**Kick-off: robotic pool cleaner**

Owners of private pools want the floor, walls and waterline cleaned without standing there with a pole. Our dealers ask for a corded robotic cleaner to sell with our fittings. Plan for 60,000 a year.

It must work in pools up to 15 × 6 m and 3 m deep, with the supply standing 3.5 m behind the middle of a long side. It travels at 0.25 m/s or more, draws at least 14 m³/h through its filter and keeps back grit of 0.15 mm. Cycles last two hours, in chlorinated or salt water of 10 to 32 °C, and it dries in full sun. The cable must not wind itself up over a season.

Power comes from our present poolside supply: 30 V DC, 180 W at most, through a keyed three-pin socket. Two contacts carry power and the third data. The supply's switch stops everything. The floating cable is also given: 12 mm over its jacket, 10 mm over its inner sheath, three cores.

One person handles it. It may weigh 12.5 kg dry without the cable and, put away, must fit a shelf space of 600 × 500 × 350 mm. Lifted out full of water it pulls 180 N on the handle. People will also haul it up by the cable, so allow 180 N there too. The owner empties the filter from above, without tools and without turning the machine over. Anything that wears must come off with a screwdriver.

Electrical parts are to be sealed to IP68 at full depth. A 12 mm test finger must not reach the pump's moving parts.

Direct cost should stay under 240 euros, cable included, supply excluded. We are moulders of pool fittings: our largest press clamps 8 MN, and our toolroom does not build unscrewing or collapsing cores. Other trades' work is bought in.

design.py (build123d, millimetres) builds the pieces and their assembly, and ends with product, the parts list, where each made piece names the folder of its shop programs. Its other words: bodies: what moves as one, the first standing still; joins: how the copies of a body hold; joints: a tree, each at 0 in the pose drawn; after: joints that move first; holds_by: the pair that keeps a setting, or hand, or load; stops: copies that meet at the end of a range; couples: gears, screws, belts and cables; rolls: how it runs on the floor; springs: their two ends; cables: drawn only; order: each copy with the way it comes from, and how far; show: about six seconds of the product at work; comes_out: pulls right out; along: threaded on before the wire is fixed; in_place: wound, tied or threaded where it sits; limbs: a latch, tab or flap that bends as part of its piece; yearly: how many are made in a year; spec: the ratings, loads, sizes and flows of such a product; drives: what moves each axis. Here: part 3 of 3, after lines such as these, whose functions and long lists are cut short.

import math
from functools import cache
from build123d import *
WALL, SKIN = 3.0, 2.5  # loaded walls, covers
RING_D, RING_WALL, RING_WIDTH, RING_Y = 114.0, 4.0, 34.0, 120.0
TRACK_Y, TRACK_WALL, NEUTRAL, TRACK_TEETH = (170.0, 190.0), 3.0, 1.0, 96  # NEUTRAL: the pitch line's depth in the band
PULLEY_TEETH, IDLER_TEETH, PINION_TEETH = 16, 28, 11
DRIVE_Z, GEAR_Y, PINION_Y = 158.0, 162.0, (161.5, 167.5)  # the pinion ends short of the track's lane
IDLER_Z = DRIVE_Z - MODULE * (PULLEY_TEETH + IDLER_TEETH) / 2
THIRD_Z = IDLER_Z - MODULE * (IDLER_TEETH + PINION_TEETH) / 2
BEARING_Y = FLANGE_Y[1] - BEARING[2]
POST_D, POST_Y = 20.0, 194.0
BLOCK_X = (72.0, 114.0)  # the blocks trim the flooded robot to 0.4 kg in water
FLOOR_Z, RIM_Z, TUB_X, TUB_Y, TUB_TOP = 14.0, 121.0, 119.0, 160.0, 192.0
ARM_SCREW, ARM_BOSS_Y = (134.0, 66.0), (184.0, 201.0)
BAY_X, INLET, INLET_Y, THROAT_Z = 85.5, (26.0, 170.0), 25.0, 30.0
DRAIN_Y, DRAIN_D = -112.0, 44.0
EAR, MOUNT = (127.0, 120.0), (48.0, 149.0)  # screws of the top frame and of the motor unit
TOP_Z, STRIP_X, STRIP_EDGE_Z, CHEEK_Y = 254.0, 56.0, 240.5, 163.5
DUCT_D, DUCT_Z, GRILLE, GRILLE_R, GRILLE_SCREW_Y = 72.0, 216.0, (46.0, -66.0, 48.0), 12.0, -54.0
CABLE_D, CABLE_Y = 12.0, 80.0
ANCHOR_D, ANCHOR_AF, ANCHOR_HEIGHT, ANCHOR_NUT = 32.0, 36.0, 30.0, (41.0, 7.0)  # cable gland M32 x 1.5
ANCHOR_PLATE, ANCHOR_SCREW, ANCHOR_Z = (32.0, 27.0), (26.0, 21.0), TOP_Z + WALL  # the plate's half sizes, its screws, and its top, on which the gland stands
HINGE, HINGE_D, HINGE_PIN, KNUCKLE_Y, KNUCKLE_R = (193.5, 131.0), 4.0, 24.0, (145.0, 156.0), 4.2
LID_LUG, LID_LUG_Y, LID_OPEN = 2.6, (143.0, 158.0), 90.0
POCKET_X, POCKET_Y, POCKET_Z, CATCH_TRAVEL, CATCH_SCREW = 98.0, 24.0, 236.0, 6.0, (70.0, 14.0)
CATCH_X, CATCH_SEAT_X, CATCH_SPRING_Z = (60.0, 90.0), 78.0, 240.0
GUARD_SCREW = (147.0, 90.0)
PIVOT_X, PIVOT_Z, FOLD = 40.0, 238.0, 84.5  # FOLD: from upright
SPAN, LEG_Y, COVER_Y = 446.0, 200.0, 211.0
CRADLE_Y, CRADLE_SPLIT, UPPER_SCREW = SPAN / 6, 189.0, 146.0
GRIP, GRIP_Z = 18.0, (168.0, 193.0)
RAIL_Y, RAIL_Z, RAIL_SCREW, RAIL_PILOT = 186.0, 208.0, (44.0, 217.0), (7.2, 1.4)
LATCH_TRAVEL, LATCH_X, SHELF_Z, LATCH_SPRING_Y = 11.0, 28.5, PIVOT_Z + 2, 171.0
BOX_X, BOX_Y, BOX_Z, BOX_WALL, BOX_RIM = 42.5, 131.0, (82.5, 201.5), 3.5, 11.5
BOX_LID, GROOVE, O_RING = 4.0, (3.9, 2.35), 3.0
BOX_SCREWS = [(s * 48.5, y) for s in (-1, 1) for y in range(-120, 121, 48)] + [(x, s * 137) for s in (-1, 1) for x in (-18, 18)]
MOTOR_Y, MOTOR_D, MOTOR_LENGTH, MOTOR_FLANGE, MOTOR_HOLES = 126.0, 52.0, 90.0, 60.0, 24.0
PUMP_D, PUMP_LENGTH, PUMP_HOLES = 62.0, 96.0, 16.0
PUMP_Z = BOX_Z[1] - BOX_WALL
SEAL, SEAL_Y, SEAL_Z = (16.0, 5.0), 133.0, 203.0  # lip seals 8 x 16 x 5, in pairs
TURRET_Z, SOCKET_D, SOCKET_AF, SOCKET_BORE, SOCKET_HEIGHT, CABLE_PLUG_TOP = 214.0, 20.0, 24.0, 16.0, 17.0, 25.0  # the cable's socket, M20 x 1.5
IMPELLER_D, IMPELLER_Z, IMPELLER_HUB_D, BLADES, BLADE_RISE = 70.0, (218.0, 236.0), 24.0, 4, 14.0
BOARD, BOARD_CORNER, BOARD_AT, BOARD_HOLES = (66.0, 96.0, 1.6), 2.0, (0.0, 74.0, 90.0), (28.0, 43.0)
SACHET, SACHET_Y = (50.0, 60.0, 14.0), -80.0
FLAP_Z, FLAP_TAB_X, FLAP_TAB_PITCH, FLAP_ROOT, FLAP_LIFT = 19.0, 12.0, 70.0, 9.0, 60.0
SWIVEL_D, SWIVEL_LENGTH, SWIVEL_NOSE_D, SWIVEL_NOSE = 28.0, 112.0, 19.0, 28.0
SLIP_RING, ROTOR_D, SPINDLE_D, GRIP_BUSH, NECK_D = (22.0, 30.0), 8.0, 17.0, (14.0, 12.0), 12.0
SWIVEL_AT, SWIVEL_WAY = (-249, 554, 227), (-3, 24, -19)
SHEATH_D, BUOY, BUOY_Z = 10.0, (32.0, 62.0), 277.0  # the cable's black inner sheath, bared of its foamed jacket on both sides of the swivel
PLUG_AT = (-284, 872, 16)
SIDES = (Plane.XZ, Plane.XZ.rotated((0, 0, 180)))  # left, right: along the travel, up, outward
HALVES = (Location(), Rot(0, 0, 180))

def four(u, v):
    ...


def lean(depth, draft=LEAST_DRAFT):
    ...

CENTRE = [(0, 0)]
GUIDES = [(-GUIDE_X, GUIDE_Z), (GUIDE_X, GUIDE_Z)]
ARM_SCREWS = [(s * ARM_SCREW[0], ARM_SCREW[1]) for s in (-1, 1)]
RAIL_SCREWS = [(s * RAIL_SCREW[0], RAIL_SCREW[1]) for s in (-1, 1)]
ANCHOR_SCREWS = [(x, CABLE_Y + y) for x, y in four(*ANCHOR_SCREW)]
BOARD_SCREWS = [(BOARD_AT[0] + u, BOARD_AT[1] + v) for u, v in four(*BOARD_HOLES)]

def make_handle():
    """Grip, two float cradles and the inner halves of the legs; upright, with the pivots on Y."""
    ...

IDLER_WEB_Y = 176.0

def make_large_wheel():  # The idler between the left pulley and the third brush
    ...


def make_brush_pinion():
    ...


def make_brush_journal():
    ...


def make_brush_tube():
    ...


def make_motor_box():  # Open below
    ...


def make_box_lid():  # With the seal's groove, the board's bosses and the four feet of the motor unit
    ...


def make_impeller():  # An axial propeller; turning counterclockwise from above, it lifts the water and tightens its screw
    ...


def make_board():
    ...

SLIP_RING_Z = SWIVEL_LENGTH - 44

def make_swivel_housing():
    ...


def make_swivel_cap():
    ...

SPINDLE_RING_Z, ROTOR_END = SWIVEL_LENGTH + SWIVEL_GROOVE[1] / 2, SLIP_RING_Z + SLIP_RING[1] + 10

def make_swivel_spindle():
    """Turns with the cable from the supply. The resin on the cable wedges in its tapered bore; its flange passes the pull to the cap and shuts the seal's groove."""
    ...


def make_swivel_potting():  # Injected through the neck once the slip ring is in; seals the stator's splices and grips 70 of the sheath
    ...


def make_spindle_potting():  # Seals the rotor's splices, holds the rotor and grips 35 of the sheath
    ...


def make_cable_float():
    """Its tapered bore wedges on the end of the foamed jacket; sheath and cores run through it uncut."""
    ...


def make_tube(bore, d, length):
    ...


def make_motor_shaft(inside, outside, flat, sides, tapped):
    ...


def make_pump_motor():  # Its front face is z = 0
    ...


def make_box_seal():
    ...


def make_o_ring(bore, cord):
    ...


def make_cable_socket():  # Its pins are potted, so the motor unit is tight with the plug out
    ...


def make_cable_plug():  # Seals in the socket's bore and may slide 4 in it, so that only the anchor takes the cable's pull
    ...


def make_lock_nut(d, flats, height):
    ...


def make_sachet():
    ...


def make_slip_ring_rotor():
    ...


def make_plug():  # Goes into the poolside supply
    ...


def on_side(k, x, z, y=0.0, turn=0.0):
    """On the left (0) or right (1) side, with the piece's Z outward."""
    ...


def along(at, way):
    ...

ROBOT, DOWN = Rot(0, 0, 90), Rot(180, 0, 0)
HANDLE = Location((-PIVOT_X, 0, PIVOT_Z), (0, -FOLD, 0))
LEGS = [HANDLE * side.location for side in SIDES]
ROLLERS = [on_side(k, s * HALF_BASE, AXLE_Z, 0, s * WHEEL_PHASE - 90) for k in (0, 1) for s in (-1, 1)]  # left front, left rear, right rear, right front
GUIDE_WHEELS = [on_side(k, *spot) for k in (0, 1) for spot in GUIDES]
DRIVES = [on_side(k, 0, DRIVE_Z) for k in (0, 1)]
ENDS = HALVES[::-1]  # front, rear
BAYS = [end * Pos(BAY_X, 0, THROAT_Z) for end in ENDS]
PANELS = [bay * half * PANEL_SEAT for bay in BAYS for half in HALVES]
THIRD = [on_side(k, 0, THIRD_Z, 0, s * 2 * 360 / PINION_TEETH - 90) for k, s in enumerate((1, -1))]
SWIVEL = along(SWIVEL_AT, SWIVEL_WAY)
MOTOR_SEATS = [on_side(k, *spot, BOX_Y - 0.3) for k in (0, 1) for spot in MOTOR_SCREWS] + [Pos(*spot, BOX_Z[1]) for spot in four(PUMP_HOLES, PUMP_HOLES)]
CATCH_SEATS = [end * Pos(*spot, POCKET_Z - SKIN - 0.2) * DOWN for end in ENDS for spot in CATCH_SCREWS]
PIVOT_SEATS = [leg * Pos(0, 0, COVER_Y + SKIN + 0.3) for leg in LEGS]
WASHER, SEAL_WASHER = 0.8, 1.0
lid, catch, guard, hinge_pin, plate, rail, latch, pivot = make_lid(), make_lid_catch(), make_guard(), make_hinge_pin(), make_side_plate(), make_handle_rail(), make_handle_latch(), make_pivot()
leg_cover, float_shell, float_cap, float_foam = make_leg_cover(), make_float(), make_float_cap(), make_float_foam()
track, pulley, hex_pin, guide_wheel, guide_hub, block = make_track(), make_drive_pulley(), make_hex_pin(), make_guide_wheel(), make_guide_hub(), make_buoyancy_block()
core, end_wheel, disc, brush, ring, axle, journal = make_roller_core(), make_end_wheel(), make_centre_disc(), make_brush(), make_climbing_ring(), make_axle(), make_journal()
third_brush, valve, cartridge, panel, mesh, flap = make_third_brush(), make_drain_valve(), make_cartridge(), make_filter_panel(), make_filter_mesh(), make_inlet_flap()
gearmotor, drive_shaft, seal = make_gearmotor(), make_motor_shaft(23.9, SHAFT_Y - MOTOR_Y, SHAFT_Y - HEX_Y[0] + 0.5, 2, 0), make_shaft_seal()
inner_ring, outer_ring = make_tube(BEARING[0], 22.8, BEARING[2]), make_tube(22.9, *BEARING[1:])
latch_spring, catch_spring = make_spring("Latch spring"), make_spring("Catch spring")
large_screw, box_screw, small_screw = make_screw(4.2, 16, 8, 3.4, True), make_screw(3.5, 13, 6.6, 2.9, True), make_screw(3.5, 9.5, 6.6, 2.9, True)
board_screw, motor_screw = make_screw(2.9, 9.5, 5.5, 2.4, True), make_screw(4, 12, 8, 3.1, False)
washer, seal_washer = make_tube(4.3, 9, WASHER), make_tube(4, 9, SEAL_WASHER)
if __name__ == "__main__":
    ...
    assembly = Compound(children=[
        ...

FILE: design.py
        *[end * Pos(HINGE[0], s * (LID_LUG_Y[0] - LID_LUG / 2 + HINGE_PIN / 2), HINGE[1]) * Rot(90, 0, 0) * hinge_pin for end in ENDS for s in (-1, 1)],  # Hinge pin
        *[end * guard for end in ENDS],  # Guard
        *[side.location * rail for side in SIDES],  # Handle rail
        *[side.location * latch for side in SIDES],  # Handle latch
        *[half * Pos(0, -LATCH_SPRING_Y, RAIL_Z + SKIN + 0.2) * latch_spring for half in HALVES],  # Latch spring
        HANDLE * make_handle(),  # Handle-1
        *[leg * pivot for leg in LEGS],  # Pivot
        *[leg * leg_cover for leg in LEGS],  # Leg cover
        *[leg * float_shell for leg in LEGS],  # Float
        *[leg * float_cap for leg in LEGS],  # Float cap
        *[leg * float_foam for leg in LEGS],  # Float foam
        *[on_side(k, 0, 0, TRACK_Y[0]) * track for k in (0, 1)],  # Track
        *[drive * Rot(0, 0, 180 / PULLEY_TEETH) * pulley for drive in DRIVES],  # Drive pulley
        *[drive * Rot(0, 0, 180 / PULLEY_TEETH) * hex_pin for drive in DRIVES],  # Hex pin
        *[drive * Pos(0, 0, BEARING_Y) * inner_ring for drive in DRIVES],  # Bearing inner ring
        *[drive * Pos(0, 0, BEARING_Y) * outer_ring for drive in DRIVES],  # Bearing outer ring
        *[place * guide_wheel for place in GUIDE_WHEELS],  # Guide wheel
        *[place * guide_hub for place in GUIDE_WHEELS],  # Guide hub
        *[on_side(k, s * sum(BLOCK_X) / 2, 0) * block for k in (0, 1) for s in (-1, 1)],  # Buoyancy block
        on_side(0, 0, IDLER_Z) * make_large_wheel(),  # Large wheel-1
        THIRD[0] * make_brush_pinion(),  # Brush pinion-1
        THIRD[1] * make_brush_journal(),  # Brush journal-1
        THIRD[0] * make_brush_tube(),  # Brush tube-1
        *[place * third_brush for place in THIRD],  # Third brush
        *[place * core for place in ROLLERS],  # Roller core
        *[place * end_wheel for place in ROLLERS],  # End wheel
        *[place * disc for place in ROLLERS],  # Centre disc
        *[place * brush for place in ROLLERS],  # Brush
        *[place * Pos(0, 0, RING_Y) * ring for place in ROLLERS],  # Climbing ring
        *[place * journal for place in ROLLERS],  # Journal
        *[place * axle for place in ROLLERS[:2]],  # Axle
        *[end * Pos(BAY_X, DRAIN_Y, FLOOR_Z) * valve for end in ENDS],  # Drain valve
        *[bay * cartridge for bay in BAYS],  # Cartridge
        *[bay * Pos(0, 0, FLAP_Z) * flap for bay in BAYS],  # Inlet flap
        *[place * panel for place in PANELS],  # Filter panel
        *[place * mesh for place in PANELS],  # Filter mesh
        Location() * make_motor_box(),  # Motor box-1
        Location() * make_box_lid(),  # Box lid-1
        Pos(0, 0, BOX_Z[0] - GROOVE[1] / 2) * make_box_seal(),  # Box seal-1
        *[drive * Pos(0, 0, MOTOR_Y) * gearmotor for drive in DRIVES],  # Gearmotor
        *[drive * Location((0, 0, MOTOR_Y), (0, 0, 180 / PULLEY_TEETH)) * drive_shaft for drive in DRIVES],  # Drive shaft
        Pos(0, 0, PUMP_Z) * make_pump_motor(),  # Pump motor-1
        Pos(0, 0, PUMP_Z) * make_motor_shaft(PUMP_LENGTH - 10.1, IMPELLER_Z[1] - WALL - PUMP_Z, 16, 1, 12),  # Pump shaft-1
        *[place * Pos(0, 0, seat + k * SEAL[1]) * seal for place, seat in ((DRIVES[0], SEAL_Y), (DRIVES[1], SEAL_Y), (Location(), SEAL_Z)) for k in (0, 1)],  # Shaft seal
        Location() * make_impeller(),  # Impeller-1
        Pos(*BOARD_AT) * make_board(),  # Board-1
        Pos(0, SACHET_Y, BOX_Z[0]) * make_sachet(),  # Desiccant-1
        Pos(0, CABLE_Y, TURRET_Z) * make_cable_socket(),  # Cable socket-1
        Pos(0, CABLE_Y, TURRET_Z - BOX_WALL) * make_lock_nut(SOCKET_D, SOCKET_AF, 5),  # Socket nut-1
        Pos(0, CABLE_Y, TURRET_Z) * make_cable_plug(),  # Cable plug-1
        SWIVEL * make_swivel_housing(),  # Swivel housing-1
        SWIVEL * make_swivel_potting(),  # Swivel potting-1
        SWIVEL * make_swivel_cap(),  # Swivel cap-1
        SWIVEL * make_swivel_spindle(),  # Swivel spindle-1
        SWIVEL * Pos(0, 0, SPINDLE_RING_Z) * make_o_ring(SPINDLE_D, 2),  # Swivel seal-1
        SWIVEL * Pos(0, 0, SLIP_RING_Z) * make_tube(ROTOR_D + 0.1, *SLIP_RING),  # Slip ring stator-1
        SWIVEL * Pos(0, 0, ROTOR_END - SLIP_RING[1]) * make_slip_ring_rotor(),  # Slip ring rotor-1
        SWIVEL * Pos(0, 0, -14) * make_tube(SHEATH_D, *GRIP_BUSH),  # Swivel grommet-1
        SWIVEL * make_spindle_potting(),  # Spindle potting-1
        SWIVEL * Pos(0, 0, BUOY_Z) * make_cable_float(),  # Cable float-1
        along(PLUG_AT, (0, 1, 0)) * make_plug(),  # Supply plug-1
        *[on_side(k, *spot, seat + SKIN) * large_screw for k in (0, 1) for spots, seat in ((GUIDES, POST_Y), (ARM_SCREWS, ARM_BOSS_Y[1])) for spot in spots],  # Plate screw
        *[Pos(*spot, RIM_Z + SKIN) * large_screw for spot in four(*EAR)],  # Frame screw
        *[Pos(*spot, ANCHOR_Z) * large_screw for spot in ANCHOR_SCREWS],  # Anchor screw
        *[Pos(*spot, BOX_Z[0]) * large_screw for spot in four(*MOUNT)],  # Mount screw
        *[on_side(k, *spot, CHEEK_Y - 3.8 + lean(TOP_Z - RAIL_SCREW[1] - 4)) * DOWN * large_screw for k in (0, 1) for spot in RAIL_SCREWS],  # Rail screw
        *[Pos(*spot, BOX_Z[0] - BOX_LID) * DOWN * box_screw for spot in BOX_SCREWS],  # Box screw
        Pos(0, GRILLE_SCREW_Y, TOP_Z - 4) * box_screw,  # Grille screw-1
        *[leg * Pos(0, UPPER_SCREW, COVER_Y + SKIN) * small_screw for leg in LEGS],  # Leg screw
        *[seat * washer for seat in PIVOT_SEATS + CATCH_SEATS],  # Washer
        *[seat * Pos(0, 0, WASHER) * box_screw for seat in PIVOT_SEATS + CATCH_SEATS],  # Washer screw
        *[Pos(*spot, RIM_Z - SKIN) * DOWN * small_screw for spot in four(*GUARD_SCREW)],  # Guard screw
        *[Pos(*spot, BOARD_AT[2] + BOARD[2]) * board_screw for spot in BOARD_SCREWS],  # Board screw
        *[seat * seal_washer for seat in MOTOR_SEATS],  # Sealing washer
        *[seat * Pos(0, 0, SEAL_WASHER) * motor_screw for seat in MOTOR_SEATS],  # Motor screw
        Pos(0, 0, IMPELLER_Z[1]) * motor_screw,  # Impeller screw-1
    ])
    assembly.locate(ROBOT)

WHITE, BLUE, LIGHT_BLUE, CREAM, GREY, BLACK = "#f4f4f4 plastic", "#1565c4 plastic", "#7ea6f4 plastic", "#efecdc plastic", "#d9dadd plastic", "black plastic"
POM, STAINLESS = "acetal (POM)", "stainless steel 316"
MADE = {
    "Chassis": ("ABS", CREAM), "Top frame": ("ASA", BLUE), "Grille": ("ASA", BLUE), "Anchor plate": ("ASA", BLUE), "Side plate": ("ASA", BLUE),
    "Lid": ("ASA", WHITE), "Lid catch": (POM, LIGHT_BLUE), "Catch spring": ("stainless steel 304", "stainless steel"), "Guard": ("ASA", WHITE),
    "Handle rail": ("ASA", BLUE), "Handle latch": (POM, WHITE), "Latch spring": ("stainless steel 304", "stainless steel"), "Handle": ("ASA", LIGHT_BLUE),
    "Pivot": (POM, BLUE), "Leg cover": ("ASA", LIGHT_BLUE), "Float": ("ASA", LIGHT_BLUE), "Float cap": ("ASA", LIGHT_BLUE), "Float foam": ("foam", "white foam"),
    "Track": ("TPU", GREY), "Drive pulley": (POM, WHITE), "Hex pin": (STAINLESS, "stainless steel"), "Guide wheel": (POM, WHITE), "Guide hub": ("PP", WHITE),
    "Buoyancy block": ("foam", "white foam"),  # expanded polystyrene
    "Large wheel": (POM, CREAM), "Brush pinion": (POM, WHITE), "Brush journal": (POM, WHITE), "Brush tube": (STAINLESS, "stainless steel"), "Third brush": ("TPE", CREAM),
    "Roller core": ("PP", WHITE), "End wheel": (POM, WHITE), "Centre disc": (POM, GREY), "Journal": ("PP", CREAM), "Axle": (STAINLESS, "stainless steel"),
    "Brush": ("TPE", GREY),
    "Climbing ring": ("foam", "white foam"),  # PVA foam
    "Drain valve": ("rubber EPDM", "black rubber"), "Cartridge": ("PP", WHITE), "Inlet flap": ("rubber EPDM", "black rubber"), "Filter panel": ("PP-GF30", WHITE),
    "Motor box": ("PBT-GF30", BLACK), "Box lid": ("PBT-GF30", BLACK), "Impeller": ("PP-GF30", BLACK), "Board": ("FR4", "green"),
    "Swivel housing": ("ASA", WHITE), "Swivel cap": ("ASA", WHITE), "Swivel spindle": ("ASA", WHITE), "Cable float": ("foam", "#3f6fe0 plastic"),
}
GEARMOTOR = "DC gear motor 24 V 30 W, 50:1, 65 rpm, 3 N m, with Hall sensor"
PUMP_MOTOR = "DC motor 24 V 4.7 A, 85 W at the shaft, 2800 rpm, 0.29 N m"
BALL_BEARING = "plastic ball bearing 17 x 35 x 10, glass balls"
SLIP_RINGS = "slip ring capsule 22 mm, 3 x 10 A"


def tapped(spots, z, depth):
    return [{"male": False, "d": 4, "pitch": 0.7, "from": [*spot, z], "to": [*spot, z - depth]} for spot in spots]


def fine_thread(male, d, length):
    return {"male": male, "d": d, "pitch": 1.5, "from": [0, 0, 0], "to": [0, 0, -length]}


BOUGHT = {
    "Gearmotor": {"bought": GEARMOTOR, "finish": "aluminium", "grams": 690, "threads": tapped(four(MOTOR_HOLES, MOTOR_HOLES), 0, 7)},
    "Drive shaft": {"bought": GEARMOTOR, "finish": "stainless steel", "material": STAINLESS, "grams": 20},
    "Pump motor": {"bought": PUMP_MOTOR, "finish": "dark grey paint", "grams": 1130, "threads": tapped(four(PUMP_HOLES, PUMP_HOLES), 0, 8)},
    "Pump shaft": {"bought": PUMP_MOTOR, "finish": "stainless steel", "material": STAINLESS, "grams": 45, "threads": tapped(CENTRE, IMPELLER_Z[1] - WALL - PUMP_Z, 12)},
    "Bearing inner ring": {"bought": BALL_BEARING, "finish": WHITE, "material": POM, "grams": 3},
    "Bearing outer ring": {"bought": BALL_BEARING, "finish": BLACK, "material": POM, "grams": 8},
    "Shaft seal": {"bought": "radial shaft seal 8 x 16 x 5 NBR", "finish": "black rubber", "material": "rubber NBR", "grams": 1},
    "Box seal": {"bought": "O-ring 208 x 3 NBR", "finish": "black rubber", "material": "rubber NBR", "grams": 5},
    "Swivel seal": {"bought": "ORING 17x2"},
    "Sealing washer": {"bought": "sealing washer M4, stainless steel with bonded EPDM", "finish": "stainless steel", "material": STAINLESS, "grams": 0.3},
    "Filter mesh": {"bought": "woven polyester filter mesh 100 um, cut to size", "finish": "white fabric", "material": "fabric", "grams": 4},
    "Desiccant": {"bought": "self-adhesive silica gel sachet 25 g", "finish": "#c89a66 paint", "material": "card", "grams": 25},  # gel in a paper bag
    "Cable socket": {"bought": "keyed 3-pin panel socket M20 x 1.5 with face seal, 30 V 10 A, IP68 unmated", "finish": BLACK, "material": "PA6", "grams": 14,
        "threads": [fine_thread(True, SOCKET_D, 10)]},
    "Socket nut": {"bought": "lock nut M20 x 1.5", "finish": BLACK, "material": "PA6", "grams": 1, "threads": [fine_thread(False, SOCKET_D, 5)]},
    "Cable plug": {"bought": "keyed 3-pin push-in plug, moulded onto the cable, 30 V 10 A, IP68", "finish": "black rubber", "material": "rubber CR", "grams": 10},
    "Cable anchor": {"bought": "strain relief cable gland M32 x 1.5 with clamping cage, for 11 to 21 mm, 200 N", "finish": BLACK, "material": "PA6", "grams": 32,
        "threads": [fine_thread(True, ANCHOR_D, 10)]},
    "Anchor nut": {"bought": "lock nut M32 x 1.5", "finish": BLACK, "material": "PA6", "grams": 5, "threads": [fine_thread(False, ANCHOR_D, ANCHOR_NUT[1])]},
    "Slip ring stator": {"bought": SLIP_RINGS, "finish": BLACK, "grams": 18},
    "Slip ring rotor": {"bought": SLIP_RINGS, "finish": "brass", "grams": 6},
    "Hinge pin": {"bought": "knurled pin 4 x 24, stainless steel", "finish": "stainless steel", "material": STAINLESS, "grams": 2.4},
    "Swivel grommet": {"bought": "cord grip grommet 10 x 14 x 12, EPDM", "finish": "black rubber", "material": "rubber EPDM", "grams": 1},
    "Swivel potting": {"bought": "polyurethane potting resin", "finish": "black rubber", "material": "TPU", "grams": 17},
    "Spindle potting": {"bought": "polyurethane potting resin", "finish": "black rubber", "material": "TPU", "grams": 3},
    "Supply plug": {"bought": "keyed 3-pin plug 30 V 10 A with screw collar", "finish": BLACK, "grams": 30},
    "Washer": {"bought": "ISO7089 M4", "finish": "stainless steel", "material": STAINLESS},
    # The M4 screws are bought with a locking patch.
    **{name: {"bought": size, "finish": "stainless steel", "material": STAINLESS} for size, names in (
        ("TAPPING 4.2x16", ("Plate screw", "Frame screw", "Anchor screw", "Mount screw", "Rail screw")), ("TAPPING 3.5x13", ("Box screw", "Grille screw", "Washer screw")),
        ("TAPPING 3.5x9.5", ("Guard screw", "Leg screw")), ("TAPPING 2.9x9.5", ("Board screw",)), ("ISO7045 M4x12", ("Motor screw", "Impeller screw"))) for name in names},
}


def copies(name, *numbers):
    return [f"{name}-{n}" for n in numbers]


def series(name, first, last):
    return copies(name, *range(first, last + 1))

def put(names, way, travel):
    return {"put": [names] if isinstance(names, str) else names, "from": list(way), "travel": travel}


def group(name, first, *steps):
    return {"group": name, "steps": [{"put": [first]}, *steps]}


def back(way):
    return [-v for v in way]


def point(place, *at):
    return list((place * Pos(*at)).position)


def placed(*at):
    """A point or direction of the chassis' axes, as the robot stands."""
    return [round(v, 6) for v in point(ROBOT, *at)]


def hinge(name, place, **words):
    return {"name": name, "type": "hinge", "on": "frame", "moves": name, "at": placed(*place), "axis": ACROSS, **words}


UP, UNDER, RIGHT, ACROSS = [0, 0, 1], [0, 0, -1], [0, 1, 0], placed(0, 1, 0)
SIDE_WAY = {1: -1, 2: 1}  # left, right
OUT = {k: placed(0, s, 0) for k, s in SIDE_WAY.items()}
SIDE_NAMES, END_NAMES = {1: "left", 2: "right"}, {1: "front", 2: "rear"}
CORNERS = {1: "left front", 2: "left rear", 3: "right rear", 4: "right front"}
SIDE_OF, END_WAY = {1: 1, 2: 1, 3: 2, 4: 2}, {1: -1, 2: 1}
SWIVEL_AXIS = placed(*Vector(SWIVEL_WAY).normalized())
HANDLE_DOWN, HANDLE_BACK = -17, 157  # until the handle lies on a lid
HANDLE_CLEAR = {1: 140, 2: FOLD}  # out of the way of the front or the rear cartridge
DIAGONAL = math.degrees(math.atan(PIVOT_X / (RAIL_Y - WALL)))

MOTOR_UNIT = group(
    "motor unit", "Motor box-1",
    *[put(f"Shaft seal-{n}", way, 15) for n, way in enumerate((OUT[1], OUT[1], OUT[2], OUT[2], UP, UP), 1)],
    put("Socket nut-1", UNDER, 140), put("Cable socket-1", UP, 15),
    *[{"put": [f"Gearmotor-{k}", f"Drive shaft-{k}"], "path": [[-32 * v for v in OUT[k]], [0, 0, -120]]} for k in (1, 2)],
    put(["Pump motor-1", "Pump shaft-1"], UNDER, 160),
    *[put(series(name, n, n + 3), way, 15) for n, way in ((1, OUT[1]), (5, OUT[2]), (9, UP)) for name in ("Sealing washer", "Motor screw")],
    group("box lid", "Box lid-1", put("Box seal-1", UP, 12), put("Board-1", UP, 10), put(series("Board screw", 1, 4), UP, 12), put("Desiccant-1", UP, 10)),
    put("@box lid", UNDER, 30), put(series("Box screw", 1, len(BOX_SCREWS)), UNDER, 15))
HANDLE_UNIT = group(
    "handle", "Handle-1",
    *[step for k in (1, 2) for step in (
        group(f"float {k}", f"Float-{k}", put(f"Float foam-{k}", OUT[k], 110), put(f"Float cap-{k}", OUT[k], 20)),
        put(f"@float {k}", OUT[k], 140), put(f"Leg cover-{k}", OUT[k], 15), put(f"Leg screw-{k}", OUT[k], 20),
        group(f"rail {k}", f"Handle rail-{k}", put(f"Pivot-{k}", back(OUT[k]), 55)),
        put(f"@rail {k}", back(OUT[k]), 20), put(f"Washer-{k}", OUT[k], 15), put(f"Washer screw-{k}", OUT[k], 25),
        group(f"latch {k}", f"Handle latch-{k}", put(f"Latch spring-{k}", OUT[k], 20)), put(f"@latch {k}", back(OUT[k]), 25))])
RAILS_SPREAD = {f"{name}-{k}": [3 * v for v in OUT[k]] for name in ("Handle rail", "Handle latch", "Latch spring") for k in (1, 2)}  # slid out on the pivots, then in onto their pilots
TOP_UNIT = {"group": "top", "steps": [
    *HANDLE_UNIT["steps"],
    group("top frame", "Top frame-1", put(series("Guard", 1, 2), UNDER, 10), put(series("Guard screw", 1, 4), UNDER, 12)),
    {**put("@top frame", UNDER, 80), "aside": RAILS_SPREAD}, *[put(series("Rail screw", 2 * k - 1, 2 * k), back(OUT[k]), 18) for k in (1, 2)]]}
SWIVEL_UNIT = group(
    "swivel", "Swivel housing-1", put(["Slip ring stator-1", "Slip ring rotor-1"], SWIVEL_AXIS, 50),
    {"put": ["Swivel potting-1"], "in_place": "poured"}, put("Swivel grommet-1", back(SWIVEL_AXIS), 15),
    group("spindle", "Swivel spindle-1", put("Swivel seal-1", SWIVEL_AXIS, 35)), put("@spindle", SWIVEL_AXIS, 20),
    {"put": ["Spindle potting-1"], "in_place": "poured"}, put("Swivel cap-1", SWIVEL_AXIS, 45))


def roller_half(n):
    out = OUT[SIDE_OF[n]]
    return group(f"roller half {n}", f"Roller core-{n}", put(f"Brush-{n}", back(out), 160), put(f"Climbing ring-{n}", back(out), 140),
        put(f"Centre disc-{n}", back(out), 15), put(f"End wheel-{n}", out, 15))


def roller(k, halves):
    steps = [step for n in halves for step in (roller_half(n), put(f"@roller half {n}", OUT[SIDE_OF[n]], 200), put(f"Journal-{n}", OUT[SIDE_OF[n]], 30))]
    return [group(f"roller {k}", f"Axle-{k}", *steps), put(f"@roller {k}", UNDER, 110)]


def filters(k):
    ways = {2 * k - 1: placed(END_WAY[k], 0, 0), 2 * k: placed(-END_WAY[k], 0, 0)}
    steps = [step for n, way in ways.items() for step in (group(f"panel {n}", f"Filter mesh-{n}", put(f"Filter panel-{n}", way, 10)), put(f"@panel {n}", way, 20))]
    return [group(f"cartridge {k}", f"Cartridge-{k}", {"put": [f"Inlet flap-{k}"], "path": [[0, 0, 8], placed(50, 0, 0)]}, *steps), put(f"@cartridge {k}", UP, 240)]


def lid_unit(k):
    parts = group(f"lid {k}", f"Lid-{k}", group(f"catch {k}", f"Lid catch-{k}", put(f"Catch spring-{k}", UNDER, 10)), put(f"@catch {k}", UP, 25),
                  put(series("Washer", 2 * k + 1, 2 * k + 2), UNDER, 10), put(series("Washer screw", 2 * k + 1, 2 * k + 2), UNDER, 15))
    return [parts, {"put": [f"@lid {k}"], "path": [placed(5 * END_WAY[k], 0, 0), [0, 0, 45], placed(-17 * END_WAY[k], 0, 0), [0, 0, 150]]},
        *[put(f"Hinge pin-{n}", placed(0, s * END_WAY[k], 0), 30) for n, s in ((2 * k - 1, -1), (2 * k, 1))]]


def lead(d, finish, *points):
    """Each point is a place and a direction, then its body unless that is the frame."""
    return {"d": d, "finish": finish, "through": [[body[0] if body else "frame", placed(*at), placed(*way)] for at, way, *body in points]}


def loom(colours, *points):
    """Wires side by side; each point is a place, a direction, and the way in which they are spread."""
    shifts = [(k - (len(colours) - 1) / 2) * (WIRE_D + 0.4) for k in range(len(colours))]
    return [lead(WIRE_D, f"{colour} plastic", *[(Vector(at) + Vector(spread) * shift, way) for at, way, spread in points]) for colour, shift in zip(colours, shifts)]


def socket(name):
    return (*SOCKETS[name], SOCKET_Z), UNDER, (1, 0, 0)


def turn_back(x, y):
    """A loom's half turn under the left gearmotor, toward the box's wall."""
    way = math.copysign(1, x)
    return [((x, y, 122), (way, 0, 0), UP), ((way * 34.6, y + 14, 122), RIGHT, UP)]


def on_swivel(z, body):
    return point(SWIVEL, 0, 0, z), SWIVEL_WAY, body


SOCKET_Z = BOARD_AT[2] + BOARD[2] + 12
SOCKETS = {"supply": (22, 104), "right": (-22, 104), "left": (-22, 52), "pump": (22, 52)}
WIRE_D, MOTOR_END, FROM_MOTOR = 2.2, MOTOR_Y - MOTOR_LENGTH, (-0.5, 0, -0.85)
JACKET_END = ((-227, 441, 297), (-0.1, 1, -0.35))

product = {
    "name": "Robotic pool cleaner",
    "yearly": 60000,
    "pieces": {**{name: {"folder": name.lower().replace(" ", "_"), "material": material, "finish": finish} for name, (material, finish) in MADE.items()}, **BOUGHT},
    "bodies": {
        "frame": ["Chassis-1"],
        **{f"{SIDE_NAMES[k]} drive": [f"{name}-{k}" for name in ("Drive shaft", "Hex pin", "Drive pulley", "Bearing outer ring")] for k in (1, 2)},
        **{f"{CORNERS[n]} roller": [f"{name}-{n}" for name in ("Roller core", "End wheel", "Centre disc", "Brush", "Climbing ring")] for n in CORNERS},
        **{f"{CORNERS[n]} guide": [f"Guide wheel-{n}"] for n in CORNERS},
        "large wheel": ["Large wheel-1"],
        "third brush": ["Brush pinion-1", "Brush journal-1", "Brush tube-1", *series("Third brush", 1, 2)],
        "pump": ["Pump shaft-1", "Impeller-1", "Impeller screw-1"],
        "diagonal": ["Pivot-2", "Washer-2", "Washer screw-2"],
        "handle": ["Handle-1", "Pivot-1", "Washer-1", "Washer screw-1",
            *[f"{name}-{k}" for name in ("Leg cover", "Leg screw", "Float", "Float cap", "Float foam") for k in (1, 2)]],
        **{f"{SIDE_NAMES[k]} latch": [f"Handle latch-{k}"] for k in (1, 2)},
        **{f"{END_NAMES[k]} lid": [f"Lid-{k}", *series("Hinge pin", 2 * k - 1, 2 * k), f"Catch spring-{k}"] for k in (1, 2)},
        **{f"{END_NAMES[k]} catch": [f"Lid catch-{k}", *series("Washer", 2 * k + 1, 2 * k + 2), *series("Washer screw", 2 * k + 1, 2 * k + 2)] for k in (1, 2)},
        **{f"{END_NAMES[k]} cartridge": [f"Cartridge-{k}", f"Inlet flap-{k}", *series("Filter panel", 2 * k - 1, 2 * k), *series("Filter mesh", 2 * k - 1, 2 * k)]
            for k in (1, 2)},
        "swivel housing": ["Swivel housing-1", "Swivel cap-1", "Swivel grommet-1", "Swivel potting-1", "Slip ring stator-1"],
        "swivel": ["Swivel spindle-1", "Swivel seal-1", "Slip ring rotor-1", "Spindle potting-1", "Cable float-1"],
    },
    "joins": [
        *[[f"Shaft seal-{n}", "Motor box-1", "press"] for n in range(1, 7)], ["Desiccant-1", "Box lid-1", "glue"], ["Anchor nut-1", "Anchor plate-1", "press"],
        ["Cable plug-1", "Cable socket-1", "press"],
        # The spigots only centre: dogs carry the torque, and the chassis' clip and arm shut each roller half in
        *[[f"{name}-{n}", f"Roller core-{n}", "press"] for n in CORNERS for name in ("End wheel", "Centre disc")],
        # The brush is buttoned tight round the keyed core, and the ring is stretched over it
        *[[f"{a}-{n}", f"{b}-{n}", "press"] for n in CORNERS for a, b in (("Brush", "Roller core"), ("Climbing ring", "Brush"))],
        *[[f"Filter panel-{n}", f"Filter mesh-{n}", "overmould"] for n in range(1, 5)],
        *[[f"Journal-{n}", "Chassis-1", "snap"] for n in CORNERS],  # the snap holds it until the side plate's collar locks it
        *[[f"{a}-{n}", f"{b}-{(n + 1) // 2}", how] for n in range(1, 5) for a, b, how in (("Filter panel", "Cartridge", "snap"), ("Hinge pin", "Lid", "press"))],
        *[[f"{a}-{k}", f"{b}-{k}", how] for k in (1, 2) for a, b, how in (("Bearing outer ring", "Drive pulley", "press"), ("Float cap", "Float", "snap"),
            ("Float foam", "Float", "press"), ("Inlet flap", "Cartridge", "snap"))],
        *[[f"Drain valve-{k}", "Chassis-1", "snap"] for k in (1, 2)],
        *[[name, "Brush tube-1", "press"] for name in ("Brush pinion-1", "Brush journal-1", "Third brush-1", "Third brush-2")],  # square plugs, kept in by the side plates' pegs
        ["Slip ring stator-1", "Swivel housing-1", "glue"], ["Slip ring rotor-1", "Spindle potting-1", "glue"], ["Swivel cap-1", "Swivel housing-1", "weld"],  # ultrasonic
        ["Swivel grommet-1", "Swivel housing-1", "press"], ["Swivel potting-1", "Swivel housing-1", "glue"], ["Spindle potting-1", "Swivel spindle-1", "glue"],
    ],
    "joints": [
        *[hinge(f"{SIDE_NAMES[k]} drive", point(DRIVES[k - 1], 0, 0, GEAR_Y)) for k in (1, 2)],
        *[hinge(f"{CORNERS[n]} roller", point(ROLLERS[n - 1], 0, 0, RING_Y)) for n in CORNERS],
        *[hinge(f"{CORNERS[n]} guide", point(GUIDE_WHEELS[n - 1], 0, 0, IDLER_WEB_Y)) for n in CORNERS],
        hinge("large wheel", (0, -IDLER_WEB_Y, IDLER_Z)), hinge("third brush", (0, 0, THIRD_Z)), hinge("pump", (0, 0, PUMP_Z), axis=UP),
        *[{"name": f"{SIDE_NAMES[k]} latch", "type": "slide", "on": "frame", "moves": f"{SIDE_NAMES[k]} latch", "at": placed(0, SIDE_WAY[k] * LATCH_SPRING_Y, SHELF_Z),
            "axis": UNDER, "range": [0, LATCH_TRAVEL]} for k in (1, 2)],
        # Each pivot slides in its own slot and is latched at either end, so the handle takes both diagonals
        hinge("diagonal", (-PIVOT_X, RAIL_Y - WALL, PIVOT_Z), axis=UP, range=[0, DIAGONAL], after={"left latch": LATCH_TRAVEL, "handle": FOLD}, slack=True),
        hinge("handle", (-PIVOT_X, 0, PIVOT_Z), on="diagonal", range=[HANDLE_DOWN, HANDLE_BACK], holds_by="posed"),  # it swings freely, and in the water the floats lift it
        *[hinge(f"{END_NAMES[k]} lid", (END_WAY[k] * HINGE[0], 0, HINGE[1]), axis=placed(0, END_WAY[k], 0), range=[0, LID_OPEN],
            after={"handle": FOLD, f"{END_NAMES[k]} catch": CATCH_TRAVEL}) for k in (1, 2)],
        *[{"name": f"{END_NAMES[k]} catch", "type": "slide", "on": f"{END_NAMES[k]} lid", "moves": f"{END_NAMES[k]} catch",
            "at": placed(END_WAY[k] * CATCH_SCREW[0], 0, POCKET_Z), "axis": placed(END_WAY[k], 0, 0), "range": [0, CATCH_TRAVEL]} for k in (1, 2)],
        *[{"name": f"{END_NAMES[k]} cartridge", "type": "slide", "on": "frame", "moves": f"{END_NAMES[k]} cartridge", "at": placed(END_WAY[k] * BAY_X, 0, THROAT_Z),
            "axis": UP, "range": [0, 240], "comes_out": True, "holds_by": "hand",
           "after": {"handle": HANDLE_CLEAR[k], f"{END_NAMES[k]} catch": CATCH_TRAVEL, f"{END_NAMES[k]} lid": LID_OPEN}} for k in (1, 2)],
        hinge("swivel housing", SWIVEL_AT, axis=SWIVEL_AXIS, slack=True), hinge("swivel", point(SWIVEL, 0, 0, SWIVEL_LENGTH), on="swivel housing", axis=SWIVEL_AXIS),
    ],
    "stops": [{"joint": f"{END_NAMES[k]} lid", "at": LID_OPEN, "between": [f"Lid-{k}", "Top frame-1"]} for k in (1, 2)],
    "limbs": [{"name": f"{END_NAMES[k]} flap", "of": f"Inlet flap-{k}", "box": [[-INLET[0], -INLET[1], -1], [FLAP_ROOT, INLET[1], 2]],
        "at": placed(END_WAY[k] * (BAY_X + FLAP_ROOT), 0, THROAT_Z + FLAP_Z),
               "axis": placed(0, END_WAY[k], 0), "range": [0, FLAP_LIFT]} for k in (1, 2)],
    "couples": [
        *[{"follows": f"{CORNERS[n]} roller", "drive": f"{SIDE_NAMES[k]} drive", "between": [f"End wheel-{n}", f"Drive pulley-{k}"], "belt": f"Track-{k}"}
            for n, k in SIDE_OF.items()],
        *[{"follows": f"{CORNERS[n]} guide", "drive": f"{SIDE_NAMES[k]} drive", "between": [f"Guide wheel-{n}", f"Drive pulley-{k}"], "belt": f"Track-{k}",
            "crossed": True} for n, k in SIDE_OF.items()],
        {"follows": "large wheel", "drive": "left drive", "ratio": -PULLEY_TEETH / IDLER_TEETH, "between": ["Large wheel-1", "Drive pulley-1"]},
        {"follows": "third brush", "drive": "large wheel", "ratio": -IDLER_TEETH / PINION_TEETH, "between": ["Brush pinion-1", "Large wheel-1"]},
    ],
    "drives": [
        *[{"joint": f"{SIDE_NAMES[k]} drive", "by": [f"Gearmotor-{k}", f"Drive shaft-{k}"], "rated": 3, "peak": 4.5, "speed": 390} for k in (1, 2)],  # peak: at the bridge's 2.4 A limit
        {"joint": "pump", "by": ["Pump motor-1", "Pump shaft-1"], "rated": 0.29, "peak": 0.5, "speed": 16800},  # peak: at the comparator's 8 A limit
    ],
    "rolls": {"along": placed(-1, 0, 0), "wheels": [[f"{CORNERS[n]} roller", f"Climbing ring-{n}"] for n in CORNERS], "driven_by": "left front roller"},
    "springs": [
        *[{"copy": f"Latch spring-{k}", "from": ["frame", placed(0, SIDE_WAY[k] * LATCH_SPRING_Y, RAIL_Z + SKIN + 0.2)],
            "to": [f"{SIDE_NAMES[k]} latch", placed(0, SIDE_WAY[k] * LATCH_SPRING_Y, SHELF_Z - WALL + 0.1)]} for k in (1, 2)],
        *[{"copy": f"Catch spring-{k}", "from": [f"{END_NAMES[k]} lid", placed(END_WAY[k] * POCKET_X, 0, CATCH_SPRING_Z)],
            "to": [f"{END_NAMES[k]} catch", placed(END_WAY[k] * CATCH_SEAT_X, 0, CATCH_SPRING_Z)]} for k in (1, 2)],
    ],
    # Rails: 30 V, 6 A from the poolside supply, whose switch stops everything; 5 V and 3.3 V, 30 mA, from the board's regulators.
    # Floating cable (30 V, 0 V, data; 1.5 mm2, cut only inside the swivel): plug, float, slip rings, anchor, plug and socket, then J1 and the 8 A fuse.
    # Data: an open-collector line at 30 V with its threshold at half the rail, so the 1.3 V that the 0 V core drops does no harm.
    # Left and right gearmotors: 24 V by PWM, 1.25 A rated, 2.4 A peak, from bridges U4 and U5 through J2 and J3, whose grey lead carries the Hall sensor's three cores.
    # Pump motor: 24 V by PWM, 4.7 A rated (113 W), from Q1 through J4; comparator U8 cuts each pulse at 8 A.
    # Cleaning takes 90 W: 2.8 A for 16.5 m3/h against 0.05 bar, and a third of the drives' rating. Of that 27 W stay in the box and warm its air by 30 K.
    # The controller works the rail's current out from the pump's shunt and each drive's duty and speed, and keeps it under 6 A by slowing the pump:
    # after the cable's 15 W, 4.3 A are left for it with both drives at their rating, and 2 A with both at their peak.
    # The gyroscope U6 and the thermistor R18, by which the controller slows the motors above 70 C, are on the board.
    # Each lead in the motor unit has a loop, so that it is plugged in with the lid held 60 off the box.
    "cables": [
        lead(CABLE_D, "#1f6fd0 plastic", ((0, CABLE_Y, TURRET_Z + CABLE_PLUG_TOP), UP), ((0, CABLE_Y, ANCHOR_Z + ANCHOR_HEIGHT), UP), ((-52, 96, 332), (-1, 0.5, 0.1)),
            ((-160, 200, 327), (-0.6, 0.8, -0.08)), ((-221, 296, 314), (-0.25, 1, -0.08)), JACKET_END),
        lead(SHEATH_D, "black rubber", JACKET_END, on_swivel(-16, "swivel housing"), on_swivel(SLIP_RING_Z, "swivel housing")),
        lead(SHEATH_D, "black rubber", on_swivel(ROTOR_END, "swivel"), on_swivel(BUOY_Z, "swivel")),
        lead(CABLE_D, "#1f6fd0 plastic", on_swivel(BUOY_Z, "swivel"), on_swivel(BUOY_Z + BUOY[1] / 2, "swivel"), (PLUG_AT, RIGHT)),
        *loom(("red", "black", "white"), ((0, CABLE_Y, TURRET_Z - 10), UNDER, RIGHT), ((14, CABLE_Y, 190), (1, 0, -0.3), RIGHT), ((32, 72, 172), (0, -0.7, -0.7), (0, 0.7, -0.7)),
            ((32, 44, 150), UNDER, RIGHT), ((32, 70, 126), RIGHT, UP), ((29, 92, 122), (-0.3, 0.9, -0.3), (0.6, 0.4, 0.7)), socket("supply")),
        *loom(("red", "black", "grey"), ((-12, MOTOR_END + 6, DRIVE_Z - 19), FROM_MOTOR, RIGHT), ((-8, 54, 124), (0.7, 0.7, 0), UP), ((8, 104, 124), RIGHT, UP),
            ((-2, 116, 124), (-1, 0, 0), UP), ((-11, 104, 124), back(RIGHT), UP), ((-11, 84, 124), back(RIGHT), UP), ((-21, 73, 124), (-1, 0, 0), UP),
            ((-30, 84, 124), RIGHT, UP), ((-25, 99, 119), (0.2, 0.7, -0.7), (0.7, 0.5, 0.5)), socket("right")),
        *loom(("red", "black", "grey"), ((-12, -MOTOR_END - 6, DRIVE_Z - 19), FROM_MOTOR, RIGHT), ((-12, -62, 122), back(RIGHT), UP), *turn_back(-23, -84),
            *[((-34.6, y, 122), RIGHT, UP) for y in (-14, 14)], socket("left")),
        *loom(("red", "black"), ((12, -27.5, 122), back(RIGHT), UP), ((12, -62, 122), back(RIGHT), UP), *turn_back(23, -84),
            *[((34.6, y, 122), RIGHT, UP) for y in (-14, 14)], socket("pump")),
    ],
    "order": [
        {"put": ["Chassis-1"]}, put(series("Drain valve", 1, 2), UNDER, 12),
        group("third brush", "Brush tube-1", *[put(f"Third brush-{k}", OUT[k], 160) for k in (1, 2)]), put("@third brush", UNDER, 70), put("Brush pinion-1", OUT[1], 55),
            put("Brush journal-1", OUT[2], 55),
        MOTOR_UNIT, put("@motor unit", UP, 130), put(series("Mount screw", 1, 4), UP, 130),
        TOP_UNIT, put("@top", UP, 140), put(series("Frame screw", 1, 4), UP, 20),
        put("Impeller-1", UP, 45), put("Impeller screw-1", UP, 35), put("Grille-1", UP, 10), put("Grille screw-1", UP, 20),
        put("Large wheel-1", OUT[1], 40),
        *[put(f"{name}-{n}", OUT[k], 40) for n, k in SIDE_OF.items() for name in ("Guide wheel", "Guide hub")],
        *[step for k in (1, 2) for step in (put(f"Hex pin-{k}", OUT[k], 55),
            group(f"pulley {k}", f"Drive pulley-{k}", put([f"Bearing outer ring-{k}", f"Bearing inner ring-{k}"], OUT[k], 12)), put(f"@pulley {k}", OUT[k], 40))],
        *roller(1, (1, 4)), *roller(2, (2, 3)),
        {"put": series("Track", 1, 2), "in_place": "wound"},  # an endless loop, stretched over the wheels' flanges from the side
        *[step for k in (1, 2) for step in (put(series("Buoyancy block", 2 * k - 1, 2 * k), OUT[k], 45), put(f"Side plate-{k}", OUT[k], 60),
            put(series("Plate screw", 4 * k - 3, 4 * k), OUT[k], 35))],
        *filters(1), *filters(2), *lid_unit(1), *lid_unit(2),
        put("Cable plug-1", UP, 60),  # plug, plate and anchor are on the cable, and the plug passes the anchor's nut
        group("anchor", "Anchor plate-1", put("Anchor nut-1", UNDER, 15), put("Cable anchor-1", UP, 20)), put("@anchor", UP, 40),
        put(series("Anchor screw", 1, 4), UP, 25),
        SWIVEL_UNIT, put("@swivel", SWIVEL_AXIS, 30), put("Cable float-1", SWIVEL_AXIS, 40), put("Supply plug-1", ACROSS, 20),
    ],
    "show": [
        {"move": {"left drive": -360, "right drive": -360, "pump": 1440}, "seconds": 2, "steady": True},
        {"move": {"handle": FOLD, "swivel": 180, "pump": 2160}, "seconds": 1.2},
        {"move": {"front catch": CATCH_TRAVEL, "rear catch": CATCH_TRAVEL}, "seconds": 0.3},
        {"move": {"front lid": LID_OPEN, "rear lid": LID_OPEN}, "seconds": 1},
        {"move": {"rear cartridge": 220}, "seconds": 1.2},
    ],
    "spec": {
        "grams": 11200, "volts": 30, "watts": 180, "ip": 68,
        "loads": [{"on": "Handle-1", "newtons": 180, "way": placed(*Plane(HANDLE).z_dir), "at": placed(*point(HANDLE, 0, 0, GRIP_Z[0]))},  # lifted out, full of water
            {"on": "Cable anchor-1", "newtons": 180, "way": UP, "at": placed(0, CABLE_Y, ANCHOR_Z)}],  # hauled by the cable
        "flows": [{"of": "water", "bar": 0.05, "in": placed(END_WAY[k] * BAY_X, END_WAY[k] * INLET_Y, FLOOR_Z + 4), "out": placed(0, DUCT_D / 2 - 8, IMPELLER_Z[1] + 6),
            "open": {f"{END_NAMES[k]} flap": FLAP_LIFT}} for k in (1, 2)],
    },
}
